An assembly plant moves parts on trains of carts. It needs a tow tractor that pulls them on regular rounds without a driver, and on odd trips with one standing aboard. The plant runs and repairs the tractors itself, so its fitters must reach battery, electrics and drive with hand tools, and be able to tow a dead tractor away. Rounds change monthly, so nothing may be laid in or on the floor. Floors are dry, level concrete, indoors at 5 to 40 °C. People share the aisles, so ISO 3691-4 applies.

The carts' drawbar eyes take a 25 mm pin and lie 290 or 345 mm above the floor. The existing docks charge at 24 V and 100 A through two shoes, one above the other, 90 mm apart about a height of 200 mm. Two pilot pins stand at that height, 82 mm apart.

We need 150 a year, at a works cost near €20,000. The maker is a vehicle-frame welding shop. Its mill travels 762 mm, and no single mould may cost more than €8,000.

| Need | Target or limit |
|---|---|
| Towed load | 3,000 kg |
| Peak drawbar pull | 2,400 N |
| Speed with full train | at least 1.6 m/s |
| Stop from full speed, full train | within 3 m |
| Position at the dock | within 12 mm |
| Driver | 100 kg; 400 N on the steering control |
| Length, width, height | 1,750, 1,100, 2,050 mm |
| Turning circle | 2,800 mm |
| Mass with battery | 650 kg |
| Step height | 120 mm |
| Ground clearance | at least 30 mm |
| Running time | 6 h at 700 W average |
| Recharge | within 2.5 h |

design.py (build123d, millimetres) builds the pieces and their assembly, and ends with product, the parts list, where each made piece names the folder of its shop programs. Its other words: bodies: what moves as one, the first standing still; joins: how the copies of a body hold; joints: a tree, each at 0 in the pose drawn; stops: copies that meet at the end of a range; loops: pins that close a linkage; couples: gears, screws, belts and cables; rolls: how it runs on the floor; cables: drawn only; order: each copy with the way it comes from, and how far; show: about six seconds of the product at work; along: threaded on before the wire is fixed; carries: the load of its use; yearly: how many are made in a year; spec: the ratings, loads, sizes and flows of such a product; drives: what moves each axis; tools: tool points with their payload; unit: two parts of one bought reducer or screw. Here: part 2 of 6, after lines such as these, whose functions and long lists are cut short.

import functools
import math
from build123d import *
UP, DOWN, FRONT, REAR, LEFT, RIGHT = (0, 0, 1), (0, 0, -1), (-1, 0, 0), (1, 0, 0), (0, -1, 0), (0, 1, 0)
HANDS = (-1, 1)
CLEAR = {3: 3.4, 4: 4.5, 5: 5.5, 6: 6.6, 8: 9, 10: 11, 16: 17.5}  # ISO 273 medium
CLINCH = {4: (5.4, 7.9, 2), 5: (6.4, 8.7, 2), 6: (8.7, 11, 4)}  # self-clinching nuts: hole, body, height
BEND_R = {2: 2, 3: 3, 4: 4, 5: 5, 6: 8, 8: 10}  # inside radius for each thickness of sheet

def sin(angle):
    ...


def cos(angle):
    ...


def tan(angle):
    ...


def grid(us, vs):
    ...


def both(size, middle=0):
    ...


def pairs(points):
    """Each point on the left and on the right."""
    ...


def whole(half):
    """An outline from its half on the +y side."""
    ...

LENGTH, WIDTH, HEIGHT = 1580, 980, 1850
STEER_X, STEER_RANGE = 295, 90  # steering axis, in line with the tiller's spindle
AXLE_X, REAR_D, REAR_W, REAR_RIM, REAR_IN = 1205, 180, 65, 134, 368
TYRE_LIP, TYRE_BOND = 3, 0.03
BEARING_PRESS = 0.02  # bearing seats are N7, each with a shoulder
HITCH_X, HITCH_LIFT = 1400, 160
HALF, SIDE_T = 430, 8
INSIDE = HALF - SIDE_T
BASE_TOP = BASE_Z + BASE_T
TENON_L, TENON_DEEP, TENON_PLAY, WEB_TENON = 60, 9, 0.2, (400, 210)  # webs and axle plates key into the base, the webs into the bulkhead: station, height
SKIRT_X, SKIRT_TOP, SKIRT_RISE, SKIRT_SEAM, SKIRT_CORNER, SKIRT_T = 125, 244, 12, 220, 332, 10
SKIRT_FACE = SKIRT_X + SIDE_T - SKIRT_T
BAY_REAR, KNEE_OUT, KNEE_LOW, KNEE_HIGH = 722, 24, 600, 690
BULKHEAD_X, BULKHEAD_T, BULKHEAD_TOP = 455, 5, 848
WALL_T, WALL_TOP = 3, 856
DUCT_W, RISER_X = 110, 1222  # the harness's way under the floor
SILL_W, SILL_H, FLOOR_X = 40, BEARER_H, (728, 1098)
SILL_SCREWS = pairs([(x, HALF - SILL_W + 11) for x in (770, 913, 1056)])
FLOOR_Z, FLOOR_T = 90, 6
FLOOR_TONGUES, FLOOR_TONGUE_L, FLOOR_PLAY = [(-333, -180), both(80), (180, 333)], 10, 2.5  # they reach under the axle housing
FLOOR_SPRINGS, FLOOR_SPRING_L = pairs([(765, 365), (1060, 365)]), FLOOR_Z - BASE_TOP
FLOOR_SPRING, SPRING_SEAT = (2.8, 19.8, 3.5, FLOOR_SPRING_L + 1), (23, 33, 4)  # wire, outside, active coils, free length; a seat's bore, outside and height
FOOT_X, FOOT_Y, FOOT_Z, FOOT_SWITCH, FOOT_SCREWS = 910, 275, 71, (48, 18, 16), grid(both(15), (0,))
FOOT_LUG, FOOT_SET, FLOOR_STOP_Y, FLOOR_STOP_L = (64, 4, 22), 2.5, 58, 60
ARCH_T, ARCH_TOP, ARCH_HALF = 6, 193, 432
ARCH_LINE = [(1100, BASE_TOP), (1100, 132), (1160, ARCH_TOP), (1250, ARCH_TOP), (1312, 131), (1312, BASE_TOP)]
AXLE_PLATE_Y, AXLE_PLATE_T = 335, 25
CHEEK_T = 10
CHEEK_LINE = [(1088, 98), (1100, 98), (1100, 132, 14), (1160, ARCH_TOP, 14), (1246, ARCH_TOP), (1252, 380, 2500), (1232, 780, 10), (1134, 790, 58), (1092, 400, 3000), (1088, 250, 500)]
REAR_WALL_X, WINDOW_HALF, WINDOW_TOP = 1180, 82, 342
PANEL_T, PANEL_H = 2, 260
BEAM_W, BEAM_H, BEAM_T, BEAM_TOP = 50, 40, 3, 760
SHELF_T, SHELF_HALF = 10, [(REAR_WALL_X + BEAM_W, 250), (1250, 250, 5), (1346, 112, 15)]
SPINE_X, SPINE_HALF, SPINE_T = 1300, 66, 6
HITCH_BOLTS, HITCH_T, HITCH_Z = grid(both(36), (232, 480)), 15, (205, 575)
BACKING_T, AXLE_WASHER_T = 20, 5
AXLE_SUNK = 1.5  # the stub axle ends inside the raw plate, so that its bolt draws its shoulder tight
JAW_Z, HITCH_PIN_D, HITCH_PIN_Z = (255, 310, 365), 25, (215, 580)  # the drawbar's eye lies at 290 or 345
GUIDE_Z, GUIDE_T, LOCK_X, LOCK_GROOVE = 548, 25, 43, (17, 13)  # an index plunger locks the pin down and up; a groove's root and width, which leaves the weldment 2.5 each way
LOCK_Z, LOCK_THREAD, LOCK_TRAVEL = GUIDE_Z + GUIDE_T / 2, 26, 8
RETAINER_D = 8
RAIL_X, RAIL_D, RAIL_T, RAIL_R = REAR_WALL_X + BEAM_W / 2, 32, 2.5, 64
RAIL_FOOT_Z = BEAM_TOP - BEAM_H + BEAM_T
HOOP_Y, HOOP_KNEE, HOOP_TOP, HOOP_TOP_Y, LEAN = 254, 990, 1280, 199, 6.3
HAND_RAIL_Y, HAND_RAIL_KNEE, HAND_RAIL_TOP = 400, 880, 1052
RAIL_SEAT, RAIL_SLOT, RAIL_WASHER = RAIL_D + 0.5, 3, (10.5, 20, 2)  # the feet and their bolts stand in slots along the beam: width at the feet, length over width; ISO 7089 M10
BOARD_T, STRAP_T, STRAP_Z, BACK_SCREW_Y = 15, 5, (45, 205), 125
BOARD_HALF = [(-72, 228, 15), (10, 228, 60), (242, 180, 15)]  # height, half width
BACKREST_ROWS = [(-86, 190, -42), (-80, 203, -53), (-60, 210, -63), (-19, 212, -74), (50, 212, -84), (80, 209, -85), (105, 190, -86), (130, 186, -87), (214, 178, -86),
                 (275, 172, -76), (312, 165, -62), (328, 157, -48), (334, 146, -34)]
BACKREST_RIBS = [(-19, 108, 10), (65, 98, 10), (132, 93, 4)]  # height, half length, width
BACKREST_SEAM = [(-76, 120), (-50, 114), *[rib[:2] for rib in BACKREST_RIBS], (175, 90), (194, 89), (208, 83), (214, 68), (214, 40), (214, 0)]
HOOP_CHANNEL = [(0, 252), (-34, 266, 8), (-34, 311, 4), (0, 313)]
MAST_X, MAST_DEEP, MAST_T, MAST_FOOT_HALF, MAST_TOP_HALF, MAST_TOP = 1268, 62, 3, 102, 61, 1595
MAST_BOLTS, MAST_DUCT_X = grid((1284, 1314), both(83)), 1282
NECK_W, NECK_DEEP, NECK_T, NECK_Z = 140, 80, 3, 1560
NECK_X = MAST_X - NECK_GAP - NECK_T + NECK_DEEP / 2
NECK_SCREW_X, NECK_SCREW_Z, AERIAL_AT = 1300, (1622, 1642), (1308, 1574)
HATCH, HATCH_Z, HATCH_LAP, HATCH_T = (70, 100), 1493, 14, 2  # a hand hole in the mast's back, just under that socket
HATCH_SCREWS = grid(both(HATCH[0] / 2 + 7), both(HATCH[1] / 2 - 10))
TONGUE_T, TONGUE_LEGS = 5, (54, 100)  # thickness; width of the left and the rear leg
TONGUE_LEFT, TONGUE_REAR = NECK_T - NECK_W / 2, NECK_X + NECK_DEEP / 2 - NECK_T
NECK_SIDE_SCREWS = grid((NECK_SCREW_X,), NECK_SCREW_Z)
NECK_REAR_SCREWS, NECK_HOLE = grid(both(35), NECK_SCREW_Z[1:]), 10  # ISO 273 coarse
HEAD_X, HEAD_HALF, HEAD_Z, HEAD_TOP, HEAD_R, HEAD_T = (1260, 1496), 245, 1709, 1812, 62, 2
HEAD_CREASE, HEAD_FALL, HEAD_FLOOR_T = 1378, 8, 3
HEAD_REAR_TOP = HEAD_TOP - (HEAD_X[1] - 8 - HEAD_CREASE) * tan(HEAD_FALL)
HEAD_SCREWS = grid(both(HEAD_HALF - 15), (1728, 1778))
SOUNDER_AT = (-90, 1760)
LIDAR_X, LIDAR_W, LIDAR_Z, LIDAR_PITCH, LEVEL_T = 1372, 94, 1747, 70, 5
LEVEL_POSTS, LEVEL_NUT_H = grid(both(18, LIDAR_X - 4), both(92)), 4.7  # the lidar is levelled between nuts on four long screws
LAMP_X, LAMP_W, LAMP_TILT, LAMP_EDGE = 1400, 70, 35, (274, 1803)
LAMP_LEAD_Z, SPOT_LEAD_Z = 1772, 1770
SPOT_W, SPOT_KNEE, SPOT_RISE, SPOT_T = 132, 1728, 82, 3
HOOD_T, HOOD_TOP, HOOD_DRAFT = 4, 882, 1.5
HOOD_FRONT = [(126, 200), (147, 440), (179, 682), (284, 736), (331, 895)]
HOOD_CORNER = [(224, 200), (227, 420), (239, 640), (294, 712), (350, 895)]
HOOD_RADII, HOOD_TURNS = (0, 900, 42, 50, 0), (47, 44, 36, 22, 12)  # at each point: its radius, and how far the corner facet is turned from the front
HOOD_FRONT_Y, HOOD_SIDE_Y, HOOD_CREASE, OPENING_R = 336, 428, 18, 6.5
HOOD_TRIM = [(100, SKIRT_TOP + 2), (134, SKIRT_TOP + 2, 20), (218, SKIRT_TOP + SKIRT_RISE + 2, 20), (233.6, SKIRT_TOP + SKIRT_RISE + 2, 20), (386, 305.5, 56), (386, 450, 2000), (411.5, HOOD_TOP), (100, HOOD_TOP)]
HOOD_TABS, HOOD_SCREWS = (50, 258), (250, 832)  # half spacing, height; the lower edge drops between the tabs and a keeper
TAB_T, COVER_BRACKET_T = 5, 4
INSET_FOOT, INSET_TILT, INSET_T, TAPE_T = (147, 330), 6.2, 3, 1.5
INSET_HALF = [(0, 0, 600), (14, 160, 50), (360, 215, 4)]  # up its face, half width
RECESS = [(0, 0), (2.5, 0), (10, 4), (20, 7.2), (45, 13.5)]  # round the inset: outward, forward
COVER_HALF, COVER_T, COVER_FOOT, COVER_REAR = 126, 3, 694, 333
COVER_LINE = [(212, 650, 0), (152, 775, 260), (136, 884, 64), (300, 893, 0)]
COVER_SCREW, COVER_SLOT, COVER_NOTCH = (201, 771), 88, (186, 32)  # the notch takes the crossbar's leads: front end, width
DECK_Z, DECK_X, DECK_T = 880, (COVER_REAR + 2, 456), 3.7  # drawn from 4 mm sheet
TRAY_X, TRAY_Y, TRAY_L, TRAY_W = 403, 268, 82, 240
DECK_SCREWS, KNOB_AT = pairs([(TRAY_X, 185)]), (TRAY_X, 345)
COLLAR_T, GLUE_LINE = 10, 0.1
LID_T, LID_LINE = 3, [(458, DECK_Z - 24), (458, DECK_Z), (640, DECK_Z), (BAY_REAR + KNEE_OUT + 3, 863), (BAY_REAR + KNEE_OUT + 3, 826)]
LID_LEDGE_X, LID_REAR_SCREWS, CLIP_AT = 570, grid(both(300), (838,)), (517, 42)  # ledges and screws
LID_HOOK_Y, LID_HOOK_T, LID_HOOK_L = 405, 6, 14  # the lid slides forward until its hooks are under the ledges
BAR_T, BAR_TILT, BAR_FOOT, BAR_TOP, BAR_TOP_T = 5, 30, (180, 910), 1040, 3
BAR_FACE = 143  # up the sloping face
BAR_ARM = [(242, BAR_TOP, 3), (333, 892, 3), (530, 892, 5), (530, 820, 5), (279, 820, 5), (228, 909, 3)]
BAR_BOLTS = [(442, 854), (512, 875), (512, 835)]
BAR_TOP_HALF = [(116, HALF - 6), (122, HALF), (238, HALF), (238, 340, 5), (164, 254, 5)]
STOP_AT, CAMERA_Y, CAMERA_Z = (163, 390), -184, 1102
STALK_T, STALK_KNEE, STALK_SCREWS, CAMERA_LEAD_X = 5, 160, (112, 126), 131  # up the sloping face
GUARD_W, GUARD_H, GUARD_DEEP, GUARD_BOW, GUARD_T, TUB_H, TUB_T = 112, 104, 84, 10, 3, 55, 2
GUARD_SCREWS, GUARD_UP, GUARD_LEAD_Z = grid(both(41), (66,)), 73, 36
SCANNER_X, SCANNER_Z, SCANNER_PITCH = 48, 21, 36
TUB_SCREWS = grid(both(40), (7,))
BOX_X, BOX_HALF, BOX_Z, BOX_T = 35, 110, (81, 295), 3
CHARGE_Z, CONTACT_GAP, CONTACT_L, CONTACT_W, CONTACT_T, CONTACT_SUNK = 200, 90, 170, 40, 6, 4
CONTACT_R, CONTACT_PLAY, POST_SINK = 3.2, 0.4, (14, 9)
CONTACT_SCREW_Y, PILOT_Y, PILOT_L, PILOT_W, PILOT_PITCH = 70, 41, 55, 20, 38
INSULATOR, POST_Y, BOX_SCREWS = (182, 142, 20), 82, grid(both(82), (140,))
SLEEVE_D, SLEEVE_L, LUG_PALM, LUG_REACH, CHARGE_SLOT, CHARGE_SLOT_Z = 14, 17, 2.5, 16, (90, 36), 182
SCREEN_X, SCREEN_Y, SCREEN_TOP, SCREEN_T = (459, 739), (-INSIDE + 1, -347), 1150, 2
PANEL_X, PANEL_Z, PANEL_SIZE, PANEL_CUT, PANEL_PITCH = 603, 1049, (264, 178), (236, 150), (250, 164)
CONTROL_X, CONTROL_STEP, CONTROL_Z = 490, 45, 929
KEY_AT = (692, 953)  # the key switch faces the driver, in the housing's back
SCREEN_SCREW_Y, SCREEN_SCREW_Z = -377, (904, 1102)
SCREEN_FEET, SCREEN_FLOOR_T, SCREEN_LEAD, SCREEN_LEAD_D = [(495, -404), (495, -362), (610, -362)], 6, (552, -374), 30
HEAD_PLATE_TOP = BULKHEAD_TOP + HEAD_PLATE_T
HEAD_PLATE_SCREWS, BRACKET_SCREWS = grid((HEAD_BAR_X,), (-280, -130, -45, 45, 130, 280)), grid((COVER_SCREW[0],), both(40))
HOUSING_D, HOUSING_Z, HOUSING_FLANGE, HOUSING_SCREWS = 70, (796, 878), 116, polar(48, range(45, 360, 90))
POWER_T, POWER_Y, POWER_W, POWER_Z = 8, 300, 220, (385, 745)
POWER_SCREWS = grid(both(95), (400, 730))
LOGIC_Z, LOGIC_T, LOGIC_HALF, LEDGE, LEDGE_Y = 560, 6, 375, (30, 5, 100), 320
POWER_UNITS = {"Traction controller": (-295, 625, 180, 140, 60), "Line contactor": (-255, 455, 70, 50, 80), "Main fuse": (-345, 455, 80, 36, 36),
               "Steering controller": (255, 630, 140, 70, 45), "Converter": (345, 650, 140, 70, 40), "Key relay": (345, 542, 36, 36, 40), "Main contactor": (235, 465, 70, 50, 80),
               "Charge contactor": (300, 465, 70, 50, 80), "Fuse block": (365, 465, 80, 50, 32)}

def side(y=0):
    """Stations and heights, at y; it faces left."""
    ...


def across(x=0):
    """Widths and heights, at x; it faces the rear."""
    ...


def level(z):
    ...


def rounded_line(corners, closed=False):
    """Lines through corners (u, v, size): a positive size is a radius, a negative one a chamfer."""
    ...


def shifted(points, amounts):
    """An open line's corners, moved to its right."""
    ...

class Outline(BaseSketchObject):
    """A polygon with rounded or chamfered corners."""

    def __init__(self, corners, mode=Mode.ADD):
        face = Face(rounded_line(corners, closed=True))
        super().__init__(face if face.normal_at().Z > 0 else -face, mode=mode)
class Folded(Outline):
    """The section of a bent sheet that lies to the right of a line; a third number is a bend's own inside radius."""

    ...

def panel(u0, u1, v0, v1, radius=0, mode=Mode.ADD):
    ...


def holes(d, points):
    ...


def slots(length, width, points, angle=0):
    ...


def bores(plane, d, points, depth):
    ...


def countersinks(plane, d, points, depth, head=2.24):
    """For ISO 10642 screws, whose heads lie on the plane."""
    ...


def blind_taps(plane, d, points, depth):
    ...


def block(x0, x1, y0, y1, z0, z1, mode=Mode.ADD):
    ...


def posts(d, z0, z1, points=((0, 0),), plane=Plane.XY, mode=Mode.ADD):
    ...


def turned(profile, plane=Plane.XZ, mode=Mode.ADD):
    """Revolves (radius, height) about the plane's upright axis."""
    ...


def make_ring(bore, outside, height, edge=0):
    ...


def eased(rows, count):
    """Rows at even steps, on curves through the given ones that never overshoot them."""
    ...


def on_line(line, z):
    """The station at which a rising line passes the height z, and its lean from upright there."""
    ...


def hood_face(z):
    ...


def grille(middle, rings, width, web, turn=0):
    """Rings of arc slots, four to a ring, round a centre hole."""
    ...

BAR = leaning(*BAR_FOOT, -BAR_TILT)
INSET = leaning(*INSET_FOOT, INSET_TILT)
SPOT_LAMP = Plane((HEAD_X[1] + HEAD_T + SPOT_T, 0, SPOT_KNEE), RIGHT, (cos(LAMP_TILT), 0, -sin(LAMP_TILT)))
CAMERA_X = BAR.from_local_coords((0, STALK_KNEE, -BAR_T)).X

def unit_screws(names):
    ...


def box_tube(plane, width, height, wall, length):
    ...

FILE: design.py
def make_sill():
    front, rear = FLOOR_X
    with BuildPart() as sill:
        block(*both((rear - front) / 2), *both(SILL_W / 2), 0, SILL_H)
        countersinks(level(SILL_H), 8, [(x - (front + rear) / 2, y - HALF + SILL_W / 2) for x, y in SILL_SCREWS if y > 0], SILL_H)
    return sill.part


def make_floor():
    (front, rear), nose, cheek = FLOOR_X, BAY_REAR + FLOOR_PLAY, HALF - CHEEK_T - FLOOR_PLAY
    with BuildPart() as floor:
        with BuildSketch():
            Outline(whole([(nose, INSIDE - FLOOR_PLAY), (front, INSIDE - FLOOR_PLAY), (front, HALF, 3), (rear - 12, HALF, 3), (rear - 12, cheek, 3), (rear, cheek, 3)]))
            for left, right in FLOOR_TONGUES:
                panel(rear - 10, rear + FLOOR_TONGUE_L, left, right, 3)
        extrude(amount=FLOOR_T)
    return floor.part


def make_spring_seat():
    return make_ring(*SPRING_SEAT)


def make_floor_spring():
    wire, outside = FLOOR_SPRING[:2]
    return make_ring(outside - 2 * wire, outside, FLOOR_SPRING_L)


def make_switch_lug():
    length, thick, height = FOOT_LUG
    with BuildPart() as lug:
        with BuildSketch(side()):
            Outline([(-length / 2, 0), (length / 2, 0), (length / 2, height, 3), (-length / 2, height, 3)])
            slots(CLEAR[4] + 2 * FOOT_SET, CLEAR[4], [(u, FOOT_Z - BASE_TOP) for u, _ in FOOT_SCREWS], 90)
        extrude(amount=thick / 2, both=True)
    return lug.part


# Rear body

def make_axle_housing():
    with BuildPart() as housing:
        with BuildSketch(side()):
            Folded(ARCH_LINE, ARCH_T)
        extrude(amount=ARCH_HALF, both=True)
        with BuildSketch(across(ARCH_LINE[0][0])):
            for left, right in FLOOR_TONGUES:  # bearers and harness pass under them
                panel(left - FLOOR_PLAY, right + FLOOR_PLAY, BASE_TOP - 10, FLOOR_Z + FLOOR_T + FLOOR_PLAY, 2)
        extrude(amount=ARCH_T, mode=Mode.SUBTRACT)
        with BuildSketch(level(ARCH_TOP)):
            panel(*both(12, RISER_X), -48, 0, 10)  # harness
        extrude(amount=-ARCH_T, mode=Mode.SUBTRACT)
    return housing.part


def make_axle_plate():
    inner = shifted(ARCH_LINE, [ARCH_T] * len(ARCH_LINE))
    with BuildPart() as plate:
        with BuildSketch(side()):
            Outline([inner[0], *[(*p, BEND_R[ARCH_T]) for p in inner[1:-1]], inner[-1]])
            panel(*both(TENON_L / 2, AXLE_X), BASE_TOP - TENON_DEEP, BASE_TOP)
            holes(25, [(AXLE_X, REAR_D / 2)])
        extrude(amount=AXLE_PLATE_T / 2, both=True)
    return plate.part


def make_rear_cheek():
    with BuildPart() as cheek:
        with BuildSketch(side()):
            Outline(CHEEK_LINE)
        extrude(amount=CHEEK_T / 2, both=True)
    return cheek.part


def make_rear_wall():
    with BuildPart() as wall:
        with BuildSketch(across()):
            panel(*both(HALF - CHEEK_T), ARCH_TOP, BEAM_TOP - BEAM_H + 2 * BEAM_T)
            panel(*both(WINDOW_HALF), ARCH_TOP - 30, WINDOW_TOP, 14, Mode.SUBTRACT)
        extrude(amount=-WALL_T)
    return wall.part


def make_rear_panel():
    with BuildPart() as skin:
        with BuildSketch(across()):
            Rectangle(HALF - CHEEK_T - SPINE_HALF, PANEL_H, align=(Align.CENTER, Align.MIN))
        extrude(amount=PANEL_T)
    return skin.part


def make_rear_beam():
    feet = pairs([(0, HOOP_Y), (0, HAND_RAIL_Y)])
    with BuildPart() as beam:
        box_tube(side(HALF - CHEEK_T), BEAM_W, BEAM_H, BEAM_T, 2 * (HALF - CHEEK_T))
        for z, width in ((BEAM_H / 2 - BEAM_T, RAIL_SEAT), (-BEAM_H / 2, CLEAR[10])):
            with BuildSketch(level(z)):
                with Locations(*feet):
                    SlotOverall(width + RAIL_SLOT, width, rotation=90)
            extrude(amount=BEAM_T, mode=Mode.SUBTRACT)
    return beam.part


def make_spine():
    (x0, z0), (x1, z1), foot = *ARCH_LINE[3:5], 157
    with BuildPart() as spine:
        with BuildSketch(level(foot)):
            Folded(whole([(REAR_WALL_X, SPINE_HALF), (SPINE_X, SPINE_HALF)]), SPINE_T)
        extrude(amount=BEAM_TOP - SHELF_T - foot)
        with BuildSketch(side()):  # it sits on the axle housing's top and slope
            Outline([(REAR_WALL_X, z0), (x0, z0, BEND_R[ARCH_T] + ARCH_T), (x1, z1), (REAR_WALL_X, z1)])
        extrude(amount=HALF, both=True, mode=Mode.SUBTRACT)
        block(0, REAR_WALL_X + BEAM_W, *both(HALF), BEAM_TOP - BEAM_H, BEAM_TOP, Mode.SUBTRACT)
        bores(across(SPINE_X), CLEAR[16], HITCH_BOLTS, SPINE_T)
    return spine.part


def make_hitch_backing():
    with BuildPart() as plate:
        with BuildSketch(across()):
            panel(*both(52), *both(22), 5)
            holes(16, [(y, 0) for y, _ in HITCH_BOLTS[::2]])
        extrude(amount=-BACKING_T)
    return plate.part


def make_mast_shelf():
    with BuildPart() as shelf:
        with BuildSketch():
            Outline(whole(SHELF_HALF))
            holes(CLEAR[8], MAST_BOLTS)
            slots(84, 22, [(MAST_DUCT_X, 0)], 90)
        extrude(amount=-SHELF_T)
    return shelf.part


def make_hitch_plate():
    with BuildPart() as plate:
        with BuildSketch(across()):
            panel(*both(SPINE_HALF - 4), *HITCH_Z, 12)
            holes(CLEAR[16], HITCH_BOLTS)
        extrude(amount=HITCH_T)
    return plate.part


def make_hitch_jaw():
    root = SPINE_X + HITCH_T - HITCH_X
    with BuildPart() as jaw:
        with BuildSketch():
            Outline(whole([(root, 50), (36, 34, 32)]))
            holes(HITCH_PIN_D + 1, [(0, 0)])
        extrude(amount=HITCH_T)
    return jaw.part


def make_hitch_guide():
    with BuildPart() as guide:
        with BuildSketch():
            Outline(whole([(SPINE_X + HITCH_T - HITCH_X, 36), (LOCK_X, 28, 14)]))
            holes(HITCH_PIN_D + 1, [(0, 0)])
        extrude(amount=GUIDE_T)
        bores(across(LOCK_X), 16, [(0, GUIDE_T / 2)], LOCK_X)  # M16 x 1.5
    return guide.part


def make_hitch_pin():
    r, (tip, top) = HITCH_PIN_D / 2, HITCH_PIN_Z
    with BuildPart() as pin:
        turned([(0, 0), (r - 4, 0), (r, 12), (r, top - tip, -1), (4, top - tip), (4, top - tip + 3), (5, top - tip + 3), (5, top - tip + 17, -1), (0, top - tip + 17)])
        root, width = LOCK_GROOVE
        for z in (LOCK_Z - tip, LOCK_Z - HITCH_LIFT - tip):
            turned([(root / 2, z - width / 2), (r + 1, z - width / 2), (r + 1, z + width / 2), (root / 2, z + width / 2)], mode=Mode.SUBTRACT)
        bores(side(), RETAINER_D, [(0, JAW_Z[2] + HITCH_T + RETAINER_D / 2 - tip)], r)
    return pin.part


# Rear wheels, along z from the tyre's inner face. The bearings are 6206: 30 x 62 x 16.
WHEEL_BEARINGS, CAP_Z, CAP_SCREWS = (2, 44), 60, grid(both(10), (0,))


def make_stub_axle():
    root = AXLE_PLATE_Y - REAR_IN
    with BuildPart() as axle:
        turned([(0, root + AXLE_SUNK), (12.515, root + AXLE_SUNK, -1), (12.515, root + AXLE_PLATE_T), (19, root + AXLE_PLATE_T, -0.5), (19, WHEEL_BEARINGS[0], -0.5), (15, WHEEL_BEARINGS[0]),
                (15, CAP_Z - 0.5, -0.8), (0, CAP_Z - 0.5)])
        blind_taps(level(CAP_Z - 0.5), 6, CAP_SCREWS, 14)
        blind_taps(level(root + AXLE_SUNK), 10, [(0, 0)], 17)
    return axle.part


def make_axle_washer():
    return make_ring(CLEAR[10], 40, AXLE_WASHER_T)


def make_rear_hub():
    (inner, outer), rim, seat = WHEEL_BEARINGS, REAR_RIM / 2, (62 - BEARING_PRESS) / 2
    with BuildPart() as hub:
        turned([(seat, -TYRE_LIP, -1), (rim + TYRE_LIP, -TYRE_LIP), (rim + TYRE_LIP, 0), (rim, 0), (rim, REAR_W, -1), (40, REAR_W, -0.5), (40, CAP_Z), (seat, CAP_Z, -1), (seat, outer),
                (27.5, outer), (27.5, inner + 16), (seat, inner + 16)])
    return hub.part


def tyre(rim, d, width):
    """A tread with a slight crown, on a coat of bonding agent."""
    with BuildPart() as tread:
        turned([(rim / 2 + TYRE_BOND, -width / 2), (d / 2 - 0.6, -width / 2, 5), (d / 2, 0), (d / 2 - 0.6, width / 2, 5), (rim / 2 + TYRE_BOND, width / 2)])
    return tread.part


def make_rear_tyre():
    return tyre(REAR_RIM, REAR_D, REAR_W)


def make_bearing_spacer():
    return make_ring(30.5, 38, WHEEL_BEARINGS[1] - WHEEL_BEARINGS[0] - 16, 0.5)


def make_wheel_cap():
    with BuildPart() as cap:
        turned([(0, 0), (19, 0), (19, 1), (39, 1), (39, 6, -0.8), (0, 6)])
        countersinks(level(6), 6, CAP_SCREWS, 6)
    return cap.part


# Rails and backrest

def leaned(y, z):
    """A point of the rails' plane, which leans back above the hoop's knee."""
    return (RAIL_X + (z - HOOP_KNEE) * tan(LEAN), y, z)


def hoop_y(z):
    return HOOP_Y + (HOOP_TOP_Y - HOOP_Y) * (z - HOOP_KNEE) / (HOOP_TOP - HOOP_KNEE)


HOOP_HALF = [(RAIL_X, HOOP_Y, RAIL_FOOT_Z), leaned(HOOP_Y, HOOP_KNEE), leaned(HOOP_TOP_Y, HOOP_TOP)]
HOOP_PATH = [*HOOP_HALF, *[(x, -y, z) for x, y, z in reversed(HOOP_HALF)]]


def hand_rail_path(hand):
    end = hoop_y(HAND_RAIL_TOP) + 7
    return [(RAIL_X, hand * HAND_RAIL_Y, RAIL_FOOT_Z), (RAIL_X, hand * HAND_RAIL_Y, HAND_RAIL_KNEE), leaned(hand * HAND_RAIL_Y, HAND_RAIL_TOP), leaned(hand * end, HAND_RAIL_TOP)]


def bent_tube(points):
    path = rounded_line([(p, RAIL_R if 0 < k < len(points) - 1 else 0) for k, p in enumerate(points)])
    with BuildPart() as tube:
        with BuildSketch(level(RAIL_FOOT_Z)):
            with Locations(points[0][:2]):
                Circle(RAIL_D / 2)
                Circle(RAIL_D / 2 - RAIL_T, mode=Mode.SUBTRACT)
        sweep(path=path)
    return tube.part


def make_hoop():
    return bent_tube(HOOP_PATH)


HOOP_JOINTS = [Plane(leaned(hand * hoop_y(HAND_RAIL_TOP), HAND_RAIL_TOP), z_dir=Vector(leaned(hand * HOOP_TOP_Y, HOOP_TOP)) - leaned(hand * HOOP_Y, HOOP_KNEE)) for hand in HANDS]


def hand_rail(hand):
    with BuildPart() as rail:
        add(bent_tube(hand_rail_path(hand)))
        bores(HOOP_JOINTS[hand > 0], RAIL_D, [(0, 0)], RAIL_D)  # notched to the hoop
    return rail.part


def make_left_hand_rail():
    return hand_rail(-1)


def make_right_hand_rail():
    return hand_rail(1)


def make_rail_plug():
    r = RAIL_D / 2 - RAIL_T - 0.1
    with BuildPart() as plug:
        turned([(5, 0), (r, 0, -1), (r, 20, -1), (5, 20)])
    return plug.part


def make_backrest_frame():
    with BuildPart() as strap:
        with BuildSketch(across()):
            low, high = STRAP_Z
            wide, narrow = [hoop_y(HOOP_KNEE + z * cos(LEAN)) + 6 for z in (low - 20, high + 20)]
            Outline([(-wide, low - 20, 5), (wide, low - 20, 5), (narrow, high + 20, 5), (-narrow, high + 20, 5)])
            panel(*both(narrow - 30), low + 22, high - 22, 15, Mode.SUBTRACT)
        extrude(amount=STRAP_T)
        countersinks(across(STRAP_T), 5, grid(both(BACK_SCREW_Y), STRAP_Z), STRAP_T, head=2)
    return strap.part


def make_backrest_board():
    with BuildPart() as board:
        with BuildSketch(Plane((0, 0, 0), UP, FRONT)):
            Outline(whole(BOARD_HALF))
            holes(3.5, grid(STRAP_Z, both(BACK_SCREW_Y)))
        extrude(amount=BOARD_T)
    return board.part


@functools.cache
def make_backrest():
    """Self-skinning polyurethane foam."""
    rows = eased(BACKREST_ROWS, 34)
    face = lambda z: on_line([(x, h) for h, _, x in rows], z)[0] - 1.5
    with BuildPart() as cushion:
        for z, half, front in rows:
            with BuildSketch(level(z)):
                Outline(whole([(-BOARD_T, half), (front, half - 3, 16)]))
        loft()
        with BuildSketch(side()):
            Outline(HOOP_CHANNEL)
        extrude(amount=HALF, both=True, mode=Mode.SUBTRACT)
        for z, half, width in BACKREST_RIBS:
            posts(width, -half, half, [(face(z) + 1.5 - width / 5, z)], side(), Mode.SUBTRACT)
        seam = Edge.make_spline([(face(z), y, z) for z, y in whole(BACKREST_SEAM)])
        with BuildSketch(Plane(seam @ 0, z_dir=seam % 0)):
            Circle(6)
        sweep(path=seam, mode=Mode.SUBTRACT)
    return cushion.part


# Mast
MAST_TAPER = math.degrees(math.atan2(MAST_FOOT_HALF - MAST_TOP_HALF, MAST_TOP - BEAM_TOP))


def make_mast_column():
    with BuildPart() as column:
        with BuildSketch(Plane((0, MAST_FOOT_HALF, 0), REAR, (0, -sin(MAST_TAPER), cos(MAST_TAPER))).offset(-20)):
            Folded([(0, -MAST_FOOT_HALF - 20), (0, 0), (MAST_DEEP - MAST_T, 0)], MAST_T)
        extrude(amount=MAST_TOP - BEAM_TOP + 40)
        block(-1, MAST_DEEP, 0, HALF, 0, MAST_TOP - BEAM_TOP, Mode.INTERSECT)
        mirror(about=Plane.XZ)
        lead = Plane((AERIAL_AT[0] - MAST_X, -MAST_TOP_HALF, AERIAL_AT[1] - BEAM_TOP), REAR, (0, -cos(MAST_TAPER), sin(MAST_TAPER)))
        bores(lead, 16, [(0, 0)], 6)
    return column.part


def make_mast_back():
    with BuildPart() as back:
        with BuildSketch(Plane((0, 0, 0), UP, FRONT)):
            Outline(whole([(0, MAST_FOOT_HALF), (MAST_TOP - BEAM_TOP, MAST_TOP_HALF)]))
            with Locations((HATCH_Z - BEAM_TOP, 0)):
                RectangleRounded(HATCH[1], HATCH[0], 15, mode=Mode.SUBTRACT)
            holes(4, [(HATCH_Z - BEAM_TOP + z, y) for y, z in HATCH_SCREWS])
        extrude(amount=MAST_T)
    return back.part


def make_mast_hatch():
    with BuildPart() as hatch:
        with BuildSketch(across()):
            RectangleRounded(HATCH[0] + 2 * HATCH_LAP, HATCH[1] + 2 * HATCH_LAP, 10)
            holes(CLEAR[4], HATCH_SCREWS)
        extrude(amount=HATCH_T)
    return hatch.part

def make_mast_foot():
    with BuildPart() as foot:
        with BuildSketch():
            panel(MAST_X + MAST_T, MAST_X + MAST_DEEP - MAST_T, *both(MAST_FOOT_HALF - MAST_T - 0.7), 4)
            holes(8, MAST_BOLTS)
            panel(*both(12, MAST_DUCT_X + 8), *both(42), 11, Mode.SUBTRACT)
        extrude(amount=8)
    return foot.part


def make_mast_tongue():
    top, root, lap = HEAD_Z - MAST_TOP, BEND_R[TONGUE_T] + TONGUE_T + 2, MAST_T - 1
    with BuildPart() as tongue:
        with BuildSketch():
            panel(MAST_X + lap, TONGUE_REAR - root, TONGUE_LEFT + root, MAST_TOP_HALF - lap)
        extrude(amount=TONGUE_T)
        with BuildSketch(across(NECK_SCREW_X)):
            Folded([(TONGUE_LEFT + root, 0), (TONGUE_LEFT, 0), (TONGUE_LEFT, top)], TONGUE_T)
        extrude(amount=TONGUE_LEGS[0] / 2, both=True)
        with BuildSketch(side()):
            Folded([(TONGUE_REAR, top), (TONGUE_REAR, 0), (TONGUE_REAR - root, 0)], TONGUE_T)
        extrude(amount=TONGUE_LEGS[1] / 2, both=True)
        bores(side(TONGUE_LEFT), CLEAR[8], [(x, z - MAST_TOP) for x, z in NECK_SIDE_SCREWS], TONGUE_T)
        bores(across(TONGUE_REAR), CLEAR[8], [(y, z - MAST_TOP) for y, z in NECK_REAR_SCREWS], TONGUE_T)
        with BuildSketch():
            panel(*both(15, NECK_SCREW_X), *both(40), 10)
        extrude(amount=TONGUE_T, mode=Mode.SUBTRACT)
    return tongue.part


def make_neck():
    with BuildPart() as neck:
        box_tube(Plane.XY, NECK_DEEP, NECK_W, NECK_T, HEAD_Z - NECK_Z)
        bores(side(-NECK_W / 2), NECK_HOLE, [(x - NECK_X, z - NECK_Z) for x, z in NECK_SIDE_SCREWS], NECK_T)
        bores(across(NECK_DEEP / 2), NECK_HOLE, [(y, z - NECK_Z) for y, z in NECK_REAR_SCREWS], NECK_T)
        bores(side(-NECK_W / 2), 6, [(AERIAL_AT[0] - NECK_X, AERIAL_AT[1] - NECK_Z)], NECK_T)
        bores(side(-NECK_W / 2), 10, [(AERIAL_AT[0] - NECK_X, AERIAL_AT[1] - NECK_Z + 20)], NECK_T)
    return neck.part


def head_plan(inset):
    front, rear = HEAD_X
    return whole([(front + inset, HEAD_HALF - inset, HEAD_R - inset), (rear - inset, HEAD_HALF - inset, HEAD_T)])


def make_head_band():
    front, rear = HEAD_X
    with BuildPart() as band:
        with BuildSketch():
            Folded(whole([(rear, HEAD_HALF - 28), (rear, HEAD_HALF), (front, HEAD_HALF, HEAD_R - HEAD_T)])[::-1], HEAD_T)
        extrude(amount=HEAD_TOP - HEAD_Z)
        with BuildSketch(side()):
            Outline([(HEAD_CREASE, HEAD_TOP - HEAD_Z), (rear - 8, HEAD_REAR_TOP - HEAD_Z), (rear, HEAD_REAR_TOP - HEAD_Z), (rear, HEAD_TOP - HEAD_Z)])
        extrude(amount=HALF, both=True, mode=Mode.SUBTRACT)
        with BuildSketch(across(front)) as face:
            panel(*both(50, SOUNDER_AT[0]), *both(50, SOUNDER_AT[1] - HEAD_Z))
            grille((SOUNDER_AT[0], SOUNDER_AT[1] - HEAD_Z), (25, 40), 7, 5)
        block(front, front + HEAD_T, *both(50, SOUNDER_AT[0]), *both(50, SOUNDER_AT[1] - HEAD_Z), Mode.SUBTRACT)
        extrude(face.sketch, HEAD_T)
        bores(across(rear), CLINCH[4][0], [(y, z - HEAD_Z) for y, z in HEAD_SCREWS], HEAD_T)
        bores(side(), 10, [(LAMP_X, LAMP_LEAD_Z - HEAD_Z)], HALF)
    return band.part


def make_head_floor():
    with BuildPart() as floor:
        with BuildSketch():
            Outline(head_plan(HEAD_T))
            panel(*both(26, NECK_X), *both(52), 10, Mode.SUBTRACT)
            holes(CLEAR[5], LEVEL_POSTS)
        extrude(amount=HEAD_FLOOR_T)
    return floor.part


def make_head_roof():
    front, rear = HEAD_X
    with BuildPart() as roof:
        with BuildSketch(side()):
            Folded([(front, 0), (HEAD_CREASE, 0), (rear, -(rear - HEAD_CREASE) * tan(HEAD_FALL))], HEAD_T)
        extrude(amount=HALF, both=True)
        with BuildSketch():
            Outline(head_plan(HEAD_T))
            panel(*both(LIDAR_W / 2 + 5, LIDAR_X), *both(LIDAR_W / 2 + 6), 5, Mode.SUBTRACT)
            panel(*both(32, LIDAR_X - 4), *both(114), 6, Mode.SUBTRACT)
            holes(10, [(front + 12, 0)])
        extrude(amount=-30, mode=Mode.INTERSECT)
    return roof.part


def make_head_cover():
    with BuildPart() as cover:
        with BuildSketch(across()):
            panel(*both(HEAD_HALF - 4), HEAD_Z, HEAD_REAR_TOP, 3)
            holes(CLEAR[4], HEAD_SCREWS)
            holes(10, [(0, SPOT_LEAD_Z)])
        extrude(amount=HEAD_T)
    return cover.part


def make_levelling_plate():
    with BuildPart() as plate:
        with BuildSketch():
            panel(*both(LIDAR_W / 2), *both(LIDAR_W / 2), 5)
            panel(*both(26, -4), *both(104), 5)
            holes(CLEAR[5], [(x - LIDAR_X, y) for x, y in LEVEL_POSTS] + grid(both(LIDAR_PITCH / 2), both(LIDAR_PITCH / 2)))
            holes(24, [(0, 0)])
        extrude(amount=-LEVEL_T)
    return plate.part


LAMP_PIVOT = (36, -27)  # in the hood: outward, down


def make_lamp_hood():
    wall = lambda down: ((HEAD_HALF - LAMP_EDGE[0] + down * sin(LAMP_TILT)) / cos(LAMP_TILT), -down)
    with BuildPart() as hood:
        with BuildSketch(side()):
            Folded([(-LAMP_W / 2, -70), (-LAMP_W / 2, 0), (LAMP_W / 2, 0), (LAMP_W / 2, -70)], HEAD_T)
        extrude(amount=70, both=True)
        with BuildSketch(across()):
            Outline([(0, 0), (58, 0), (58, -54, 4), wall(54), wall(22), (0, -6)])
            holes(CLEAR[5], [LAMP_PIVOT])
        extrude(amount=LAMP_W, both=True, mode=Mode.INTERSECT)
    return hood.part


SPOT_SCREWS = grid(both(34), (SPOT_RISE - 18,))


def make_spot_bracket():
    x = SPOT_LAMP.origin.X
    with BuildPart() as bracket:
        with BuildSketch(side()):
            Folded([(x + SPOT_RISE * sin(LAMP_TILT), SPOT_KNEE + SPOT_RISE * cos(LAMP_TILT)), (x, SPOT_KNEE), (x, HEAD_Z + 2)], SPOT_T)
        extrude(amount=SPOT_W / 2, both=True)
        bores(SPOT_LAMP, CLEAR[5], SPOT_SCREWS, SPOT_T)
        with BuildSketch(SPOT_LAMP):
            panel(*both(7), *both(6, SPOT_RISE - 12), 1.5)
        extrude(amount=-SPOT_T, mode=Mode.SUBTRACT)
    return bracket.part


# Hood, steering cover and decks

def lofted_shell(stations, draft, pivot):
    """A body through side profiles (half width, share of the draft, corners), the same to left and right."""
    with BuildPart() as body:
        for hand in HANDS:
            for y, share, corners in stations[::hand]:
                lean = draft * share
                with BuildSketch(Plane((0, hand * (y - pivot * tan(lean)), 0), (cos(lean), hand * sin(lean), 0), (hand * sin(lean), -cos(lean), 0))):
                    Outline(corners)
        loft(ruled=True)
    return body.part


def inset_outline(grow, top):
    half = [*INSET_HALF[:-1], (top, INSET_HALF[-1][1] + (top - INSET_HALF[-1][0]) * 0.16, INSET_HALF[-1][2])]
    line = [(y, v, r) for v, y, r in [*reversed(half), *[(v, -y, r) for v, y, r in half[1:]]]]
    return [(*p, c[2] + grow * (0 < k < len(line) - 1)) for k, (p, c) in enumerate(zip(shifted(line, [-grow] * len(line)), line))]


@functools.cache
def hood_body(wall=0):
    """The hood as a solid; with a wall, the room inside it."""
    def profile(line, setbacks):
        corners = [(*p, r and r + s * (1 if k == 3 else -1)) for k, (p, r, s) in enumerate(zip(shifted(line, setbacks), HOOD_RADII, setbacks))]
        return [*corners, (470 + wall, corners[-1][1]), (470 + wall, corners[0][1])]

    def crease(r, turn, angle):
        """How far a fillet between two faces, and the first face beyond it, stand from their corner along the second."""
        on_arc = min(angle, turn)
        return r * tan(turn / 2) - (r - wall) * (sin(on_arc) + (cos(on_arc) - cos(angle)) / tan(turn))

    facet = [tuple(a + (b - a) * 0.1 for a, b in zip(p, q)) for p, q in zip(HOOD_FRONT, HOOD_CORNER)]
    blend = 0.1 * (HOOD_SIDE_Y - HOOD_FRONT_Y)
    stations = [(HOOD_FRONT_Y - blend, 0, profile(HOOD_FRONT, [wall] * len(facet))),
                (HOOD_FRONT_Y - wall / 4, 0, profile(HOOD_FRONT, [blend / 4 * tan(turn) + wall for turn in HOOD_TURNS])),
                (HOOD_FRONT_Y + blend - wall / 2, 0.1, profile(facet, [wall / cos(turn) - wall / 2 * tan(turn) for turn in HOOD_TURNS]))]
    for angle in range(75, -1, -15):
        stations.append((HOOD_SIDE_Y - HOOD_CREASE + (HOOD_CREASE - wall) * cos(angle), 1, profile(HOOD_CORNER, [crease(HOOD_CREASE, 90 - turn, angle) for turn in HOOD_TURNS])))
    with BuildPart() as body:
        add(lofted_shell(stations, HOOD_DRAFT, 400))
        for grow, height in shifted(RECESS, [wall] * len(RECESS))[1:]:
            with BuildSketch(INSET.offset(height)):
                Outline(inset_outline(grow, 400))
        loft(ruled=True, mode=Mode.SUBTRACT)
    return body.part


@functools.cache
def make_hood():
    with BuildPart() as hood:
        add(hood_body())
        add(hood_body(HOOD_T), mode=Mode.SUBTRACT)
        with BuildSketch(side()):
            Outline(HOOD_TRIM)
        extrude(amount=HALF + 10, both=True, mode=Mode.INTERSECT)
        with BuildSketch(across(100)):
            panel(*both(COVER_HALF + 1), COVER_FOOT - 2, HOOD_TOP + 20, OPENING_R)
        extrude(amount=300, mode=Mode.SUBTRACT)
        bores(hood_face(HOOD_SCREWS[1]), CLEAR[5], grid(both(HOOD_SCREWS[0]), (0,)), 2 * HOOD_T)
    return hood.part


def make_inset():
    with BuildPart() as inset:
        with BuildSketch():
            Outline(inset_outline(-3, INSET_HALF[-1][0]))
        extrude(amount=INSET_T)
    return inset.part


def make_inset_tape():
    with BuildPart() as tape:
        with BuildSketch():
            Outline(inset_outline(-8, INSET_HALF[-1][0] - 20))
            Outline(inset_outline(-33, INSET_HALF[-1][0] - 45), Mode.SUBTRACT)
        extrude(amount=TAPE_T)
    return tape.part


def make_hood_tab():
    y, z = HOOD_TABS
    face, x = hood_face(z).offset(-HOOD_T), SKIRT_FACE + SKIRT_T
    knee = face.origin.Z - (face.origin.X - x) / tan(on_line(HOOD_FRONT, z)[1])
    top = face.from_local_coords((0, 14))
    with BuildPart() as tab:
        with BuildSketch(side()):
            Folded([(x, knee - 28), (x, knee), (top.X, top.Z)], TAB_T)
        extrude(amount=15, both=True)
    return tab.part


def make_hood_keeper():
    y, z = HOOD_TABS
    with BuildPart() as keeper:
        with BuildSketch(across()):
            Outline([(-y - 10, SKIRT_TOP), (y + 10, SKIRT_TOP), (y + 10, z + 4, 5), (-y - 10, z + 4, 5)])
        extrude(amount=-TAB_T)
    return keeper.part


def make_hood_bracket():
    y, z = HOOD_SCREWS
    face = hood_face(z).offset(-HOOD_T)
    low, knee = face.from_local_coords((0, -14)), face.origin.X + (BULKHEAD_TOP - face.origin.Z) * tan(on_line(HOOD_FRONT, z)[1])
    with BuildPart() as bracket:
        with BuildSketch(side()):
            Folded([(low.X, low.Z), (knee, BULKHEAD_TOP), (375, BULKHEAD_TOP)], TAB_T)
        extrude(amount=15, both=True)
        bores(face, 5, [(0, 0)], TAB_T)
    return bracket.part


@functools.cache
def cover_body(wall=0):
    stations, edge, back = [], 12, COVER_REAR + 30 + wall
    for turn in (0, 22.5, 45, 67.5, 90):
        inset = edge - (edge - wall) * cos(turn)
        line = [(*p, c[2] and c[2] - inset) for p, c in zip(shifted([*COVER_LINE[:-1], (back, 896.5)], [inset] * len(COVER_LINE)), COVER_LINE)]
        stations.append((COVER_HALF - edge + (edge - wall) * sin(turn), 1, [*line, (back, line[0][1])]))
    return lofted_shell(stations, 1, COVER_REAR)


COVER_SIDES = [Plane((COVER_SCREW[0], hand * (COVER_HALF - (COVER_REAR - COVER_SCREW[0]) * tan(1)), COVER_SCREW[1]), UP, (0, hand, 0)) for hand in HANDS]


@functools.cache
def make_steering_cover():
    with BuildPart() as cover:
        add(cover_body())
        add(cover_body(COVER_T), mode=Mode.SUBTRACT)
        block(100, COVER_REAR, *both(HALF), COVER_FOOT, 1000, Mode.INTERSECT)
        with BuildSketch(level(870)):
            with Locations((STEER_X + 50, 0)):
                SlotCenterToCenter(100, COVER_SLOT)
            panel(COVER_NOTCH[0], STEER_X, *both(COVER_NOTCH[1] / 2), 8)
        extrude(amount=40, mode=Mode.SUBTRACT)
        for face in COVER_SIDES:
            bores(face.offset(1), 2.24 * 4, [(0, 0)], 1)
            countersinks(face, 4, [(0, 0)], 2 * COVER_T)
    return cover.part


def make_cover_bracket():
    half, x = COVER_SIDES[1].origin.Y - COVER_T - 0.2, COVER_SCREW[0]
    with BuildPart() as bracket:
        with BuildSketch(across()):
            Folded([(-half, COVER_SCREW[1] - 12), (-half, BULKHEAD_TOP), (half, BULKHEAD_TOP), (half, COVER_SCREW[1] - 12)], COVER_BRACKET_T)
        extrude(amount=10, both=True)
        bores(side(), 4, [(0, COVER_SCREW[1])], HALF)
        bores(level(BULKHEAD_TOP), CLEAR[5], [(0, y) for _, y in BRACKET_SCREWS], COVER_BRACKET_T)
    return bracket.part


DECK_HALF = [(DECK_X[0], 350, 20), (356, INSIDE - 1, 10), (DECK_X[1], INSIDE - 1, 5)]
DECK_NOTCH = HOUSING_FLANGE + 4


@functools.cache
def deck_body(wall=0):
    """All that lies under the front deck's surface; with a wall, under its underside."""
    deep = DECK_Z - HEAD_PLATE_TOP - DECK_T
    with BuildPart() as body:
        block(DECK_X[0] - 30, DECK_X[1] + 30, *both(HALF + 20), DECK_Z - 60, DECK_Z - wall)
        for y in both(TRAY_Y):
            grow = wall * tan(35)
            with BuildSketch(level(DECK_Z - wall)):
                panel(*both(TRAY_L / 2 + grow, TRAY_X), *both(TRAY_W / 2 + grow, y), 26 + grow)
            extrude(amount=-deep, taper=20, mode=Mode.SUBTRACT)
        rims = lambda z: [e for e in body.edges().filter_by_position(Axis.Z, z - 0.1, z + 0.1) if abs(e.center().X - TRAY_X) < TRAY_L / 2 + 10 and abs(e.center().Y) < HALF]
        fillet(rims(DECK_Z - wall), 8 - wall)
        fillet(rims(DECK_Z - wall - deep), 4 + wall)
    return body.part


def make_front_deck():
    with BuildPart() as deck:
        add(deck_body())
        add(deck_body(DECK_T), mode=Mode.SUBTRACT)
        with BuildSketch(level(DECK_Z)):
            Outline(whole(DECK_HALF))
            holes(DECK_NOTCH, [(STEER_X, 0)])
            holes(CLEAR[5], DECK_SCREWS)
            holes(16, [KNOB_AT])
        extrude(amount=-30, mode=Mode.INTERSECT)
    return deck.part


def make_tiller_collar():
    with BuildPart() as collar:
        with BuildSketch():
            panel(DECK_X[0], DECK_X[1], *both(COVER_HALF), 8)
            holes(DECK_NOTCH, [(STEER_X, 0)])
        extrude(amount=COLLAR_T)
    return collar.part


def make_deck_lid():
    with BuildPart() as lid:
        with BuildSketch(side()):
            Folded(LID_LINE, LID_T)
        extrude(amount=INSIDE - 1.5, both=True)
        bores(level(DECK_Z), CLEAR[5], SCREEN_FEET, LID_T)
        bores(level(DECK_Z), SCREEN_LEAD_D, [SCREEN_LEAD], LID_T)
        bores(across(LID_LINE[-1][0]), CLEAR[5], LID_REAR_SCREWS, LID_T)
    return lid.part


def make_lid_hook():
    under = -LEDGE[1] - 0.3
    with BuildPart() as hook:
        with BuildSketch(side()):
            Outline([(0, 0), (14, 0), (14, -16, 5), (-LID_HOOK_L, -16, 3), (-LID_HOOK_L, under, -3), (0, under)])
        extrude(amount=LID_HOOK_T / 2, both=True)
    return hook.part


# Crossbar and scanner guards

def make_crossbar():
    on_face = lambda up, back: tuple(BAR.from_local_coords((0, up, -back)))[::2]
    step = 2 * BAR_T + 2
    with BuildPart() as bar:
        with BuildSketch(Plane(BAR.origin, -BAR.z_dir, BAR.y_dir).offset(-300)):
            Folded(whole([(400, HALF + BAR_T), (0, HALF + BAR_T)])[::-1], BAR_T)
        extrude(amount=300 + BAR_FACE)
        with BuildSketch(side()):
            Outline([on_face(0, -1), on_face(BAR_FACE, -1), on_face(BAR_FACE, step), *BAR_ARM, on_face(0, step)])
            holes(CLEAR[8], BAR_BOLTS)
        extrude(amount=WIDTH / 2, both=True, mode=Mode.INTERSECT)
        with BuildSketch(BAR):
            panel(*both(GUARD_W / 2), BAR_FACE - 10, GUARD_UP + GUARD_H, 3)  # the tilted scanner's seat
        extrude(amount=-BAR_T)
        with BuildSketch(BAR):
            with Locations((-CAMERA_Y + 28, BAR_FACE - 21)):
                SlotOverall(30, 8)
        extrude(amount=-BAR_T, mode=Mode.SUBTRACT)
        bores(BAR, 5, [(y, GUARD_UP + z) for y, z in GUARD_SCREWS], BAR_T)
        bores(BAR, 16, [(0, GUARD_UP + GUARD_LEAD_Z)], BAR_T)
        countersinks(BAR, 5, grid((-CAMERA_Y,), STALK_SCREWS), BAR_T)
    return bar.part


def make_crossbar_top():
    with BuildPart() as top:
        with BuildSketch():
            Outline(whole(BAR_TOP_HALF))
            holes(22.3, pairs([STOP_AT]))
            holes(10, [(128, -222), (CAMERA_LEAD_X, CAMERA_Y)])
            panel(105, 120, *both(11, CAMERA_Y), 1.5, Mode.SUBTRACT)  # the camera's stalk
            panel(122, 134, -32, -12, 1.5, Mode.SUBTRACT)
        extrude(amount=-BAR_TOP_T)
    return top.part


def make_camera_stalk():
    low, knee = [tuple(BAR.from_local_coords((0, v, -BAR_T)))[::2] for v in (STALK_SCREWS[0] - 10, STALK_KNEE)]
    with BuildPart() as stalk:
        with BuildSketch(side()):
            Folded([low, knee, (CAMERA_X, CAMERA_Z + 20)], STALK_T)
        extrude(amount=10, both=True)
        bores(BAR.offset(-BAR_T), 5, grid((0,), STALK_SCREWS), STALK_T)
        bores(across(CAMERA_X), CLEAR[3], grid((0,), both(12, CAMERA_Z)), STALK_T)
    return stalk.part


def guard_nose(inset=0):
    """The guard's bowed front: its line, for a sheet to the right of it."""
    half = GUARD_W / 2 - inset
    return [(GUARD_T, half), (GUARD_DEEP - inset, half), (GUARD_DEEP + 1.4 * GUARD_BOW - inset, 0, 140 - inset), (GUARD_DEEP - inset, -half), (GUARD_T, -half)]


def make_guard_back():
    with BuildPart() as back:
        with BuildSketch(side()):
            Folded([(0, 0), (0, GUARD_H), (GUARD_DEEP + 2 * GUARD_BOW, GUARD_H)], GUARD_T)
        extrude(amount=GUARD_W / 2, both=True)
        with BuildSketch():
            Outline([(0, GUARD_W / 2), *guard_nose()[1:-1], (0, -GUARD_W / 2)])
        extrude(amount=GUARD_H, mode=Mode.INTERSECT)
        with BuildSketch(across()):
            with Locations(*[(y, z - 6) for y, z in GUARD_SCREWS]):
                SlotOverall(26, CLEAR[5], rotation=90)
            with Locations((0, GUARD_LEAD_Z)):
                SlotOverall(44, 20)
            panel(-30, 30, 52, 59, 1)  # it ends short of the screws' slots, which a driver reaches over the tub
        extrude(amount=GUARD_T, mode=Mode.SUBTRACT)
        countersinks(Plane(origin=(0, 0, 0), x_dir=LEFT, z_dir=FRONT), 3, TUB_SCREWS, GUARD_T)
    return back.part


def make_guard_tub():
    with BuildPart() as tub:
        with BuildSketch():
            Folded(guard_nose(), TUB_T)
        extrude(amount=TUB_H)
        for x, length in ((GUARD_DEEP, 52), (GUARD_DEEP + 18, 59)):  # window, square to the bow
            with BuildSketch(across(x)):
                with Locations((0, 28)):
                    SlotOverall(length, 30)
        loft(mode=Mode.SUBTRACT)
    return tub.part


def make_guard_floor():
    with BuildPart() as floor:
        with BuildSketch(side()):
            Folded([(GUARD_T, 1), (GUARD_T, SCANNER_Z), (GUARD_DEEP - 4, SCANNER_Z)], GUARD_T)
        extrude(amount=GUARD_W / 2 - TUB_T, both=True)
        bores(level(SCANNER_Z), CLEAR[4], grid((SCANNER_X,), both(SCANNER_PITCH / 2)), GUARD_T)
        bores(across(GUARD_T), 3, TUB_SCREWS, GUARD_T)
    return floor.part


# Charging block. Insulator and contacts have z forward, from the box's face.
CONTACTS, PILOTS = grid((0,), both(CONTACT_GAP / 2)), grid(both(PILOT_Y), (0,))
CONTACT_SCREWS = grid(both(CONTACT_SCREW_Y), both(CONTACT_GAP / 2))
PILOT_SCREWS, PILOT_TERMINALS = [grid(both(PILOT_Y + k), (0,)) for k in (PILOT_PITCH / 2, -PILOT_PITCH / 2)]


def make_charging_box():
    low, high = BOX_Z
    with BuildPart() as box:
        with BuildSketch(level(low)):
            Folded(whole([(SKIRT_FACE, 70), (SKIRT_FACE, BOX_HALF), (BOX_X, BOX_HALF)])[::-1], BOX_T)
        extrude(amount=high - BOX_T - low)
        with BuildSketch(across(BOX_X)):
            panel(*both(INSULATOR[0] / 2 + 1), *both(INSULATOR[1] / 2 + 4, CHARGE_Z), 2)
        extrude(amount=BOX_T, mode=Mode.SUBTRACT)
        bores(across(SKIRT_FACE), CLEAR[6], grid(both(POST_Y), (CHARGE_Z,)) + BOX_SCREWS, BOX_T)
    return box.part


def make_charging_box_lid():
    with BuildPart() as lid:
        with BuildSketch():
            panel(BOX_X, SKIRT_FACE, *both(BOX_HALF), 4)
        extrude(amount=-BOX_T)
    return lid.part


def make_insulator():
    width, height, thick = INSULATOR
    with BuildPart() as plate:
        block(*both(width / 2), *both(height / 2), -thick, 0)
        with BuildSketch():
            with Locations(*CONTACTS):
                RectangleRounded(CONTACT_L + CONTACT_PLAY, CONTACT_W + CONTACT_PLAY, CONTACT_R)
            with Locations(*PILOTS):
                RectangleRounded(PILOT_L + CONTACT_PLAY, PILOT_W + CONTACT_PLAY, CONTACT_R)
        extrude(amount=-CONTACT_SUNK, mode=Mode.SUBTRACT)
        bores(Plane.XY, SLEEVE_D + 0.5, CONTACTS, thick)
        bores(Plane.XY, CLEAR[6], grid(both(POST_Y), (0,)), thick)
        bores(Plane.XY, POST_SINK[0], grid(both(POST_Y), (0,)), POST_SINK[1])
        bores(Plane.XY, 6, CONTACT_SCREWS, thick)
        bores(Plane.XY, 4, PILOT_SCREWS + PILOT_TERMINALS, thick)
    return plate.part


def contact(length, width, screw, places):
    with BuildPart() as plate:
        with BuildSketch():
            RectangleRounded(length, width, CONTACT_R)
        extrude(amount=-CONTACT_T)
        countersinks(Plane.XY, screw, grid(places, (0,)), CONTACT_T)
    return plate.part


def make_charging_plate():
    return contact(CONTACT_L, CONTACT_W, 6, (0, *both(CONTACT_SCREW_Y)))


def make_terminal_sleeve():
    """Carries the charging current, and the screw's force, from plate to lug."""
    return make_ring(6.5, SLEEVE_D, SLEEVE_L)


def make_pilot_contact():
    return contact(PILOT_L, PILOT_W, 4, both(PILOT_PITCH / 2))


# Screen
SELECTOR, BUTTONS = (CONTROL_X, CONTROL_Z), [(CONTROL_X + CONTROL_STEP * k, CONTROL_Z) for k in range(1, 6)]
PANEL_SCREWS = grid(both(PANEL_PITCH[0] / 2, PANEL_X), both(PANEL_PITCH[1] / 2, PANEL_Z))


def screen_skyline(top):
    """The housing's side view: its foot follows the deck lid."""
    (x0, z0), (x1, z1), (front, rear) = LID_LINE[2], LID_LINE[3], SCREEN_X
    foot = z0 + (z1 - z0) * (rear - 10 - x0) / (x1 - x0) + 0.3
    return [(front - 1, DECK_Z), (x0 + 2, DECK_Z), (rear - 10, foot), (rear + 1, foot), (rear + 1, top), (front - 1, top)]


def make_screen_housing():
    (front, rear), (outer, inner) = SCREEN_X, SCREEN_Y
    with BuildPart() as housing:
        with BuildSketch():
            Folded([(rear, inner), (rear, outer), (front, outer), (front, inner)], SCREEN_T)
        extrude(amount=SCREEN_TOP)
        with BuildSketch(side()):
            Outline(screen_skyline(SCREEN_TOP - SCREEN_T))
            panel(*both(PANEL_CUT[0] / 2, PANEL_X), *both(PANEL_CUT[1] / 2, PANEL_Z), 2, Mode.SUBTRACT)
            holes(CLEAR[4], PANEL_SCREWS)
            holes(22.3, [SELECTOR])
            holes(19.2, BUTTONS)
        extrude(amount=HALF, mode=Mode.INTERSECT)
        bores(across(front), CLEAR[4], grid((SCREEN_SCREW_Y,), SCREEN_SCREW_Z), rear)
    return housing.part


def make_screen_roof():
    with BuildPart() as roof:
        with BuildSketch():
            panel(*SCREEN_X, *SCREEN_Y, 2)
        extrude(amount=-SCREEN_T)
    return roof.part


def make_screen_floor():
    front, outer, inner = SCREEN_X[0] + SCREEN_T, SCREEN_Y[0] + SCREEN_T, SCREEN_Y[1] - SCREEN_T - 1
    with BuildPart() as floor:
        with BuildSketch():
            Outline([(front, outer, 3), (630, outer, 3), (630, inner, 3), (478, inner, 3), (478, outer + 30, 3), (front, outer + 30)])
            holes(5, SCREEN_FEET)
            holes(SCREEN_LEAD_D, [SCREEN_LEAD])
        extrude(amount=SCREEN_FLOOR_T)
    return floor.part


def make_screen_back():
    (front, rear), inner = both((SCREEN_X[1] - SCREEN_X[0]) / 2 - SCREEN_T, sum(SCREEN_X) / 2), SCREEN_Y[1]
    with BuildPart() as back:
        with BuildSketch():
            Folded([(front, inner - 40), (front, inner), (rear, inner), (rear, inner - 40)], SCREEN_T)
        extrude(amount=SCREEN_TOP)
        with BuildSketch(side()):
            Outline(screen_skyline(SCREEN_TOP - SCREEN_T - 0.5))
        extrude(amount=HALF, mode=Mode.INTERSECT)
        bores(across(front), CLINCH[4][0], grid((SCREEN_SCREW_Y,), SCREEN_SCREW_Z), rear)
        bores(side(inner), 22.3, [KEY_AT], SCREEN_T)
    return back.part


# Electrical panels

def power_panel(hand):
    names = [name for name, u in POWER_UNITS.items() if u[0] * hand > 0]
    with BuildPart() as plate:
        with BuildSketch(across()):
            panel(*both(POWER_W / 2), *POWER_Z, 6)
            holes(CLEAR[5], POWER_SCREWS)
            holes(5, [(s.position.Y - hand * POWER_Y, s.position.Z) for s in unit_screws(names)])
        extrude(amount=-POWER_T)
    return plate.part


def make_traction_panel():
    return power_panel(-1)


def make_steering_panel():
    return power_panel(1)
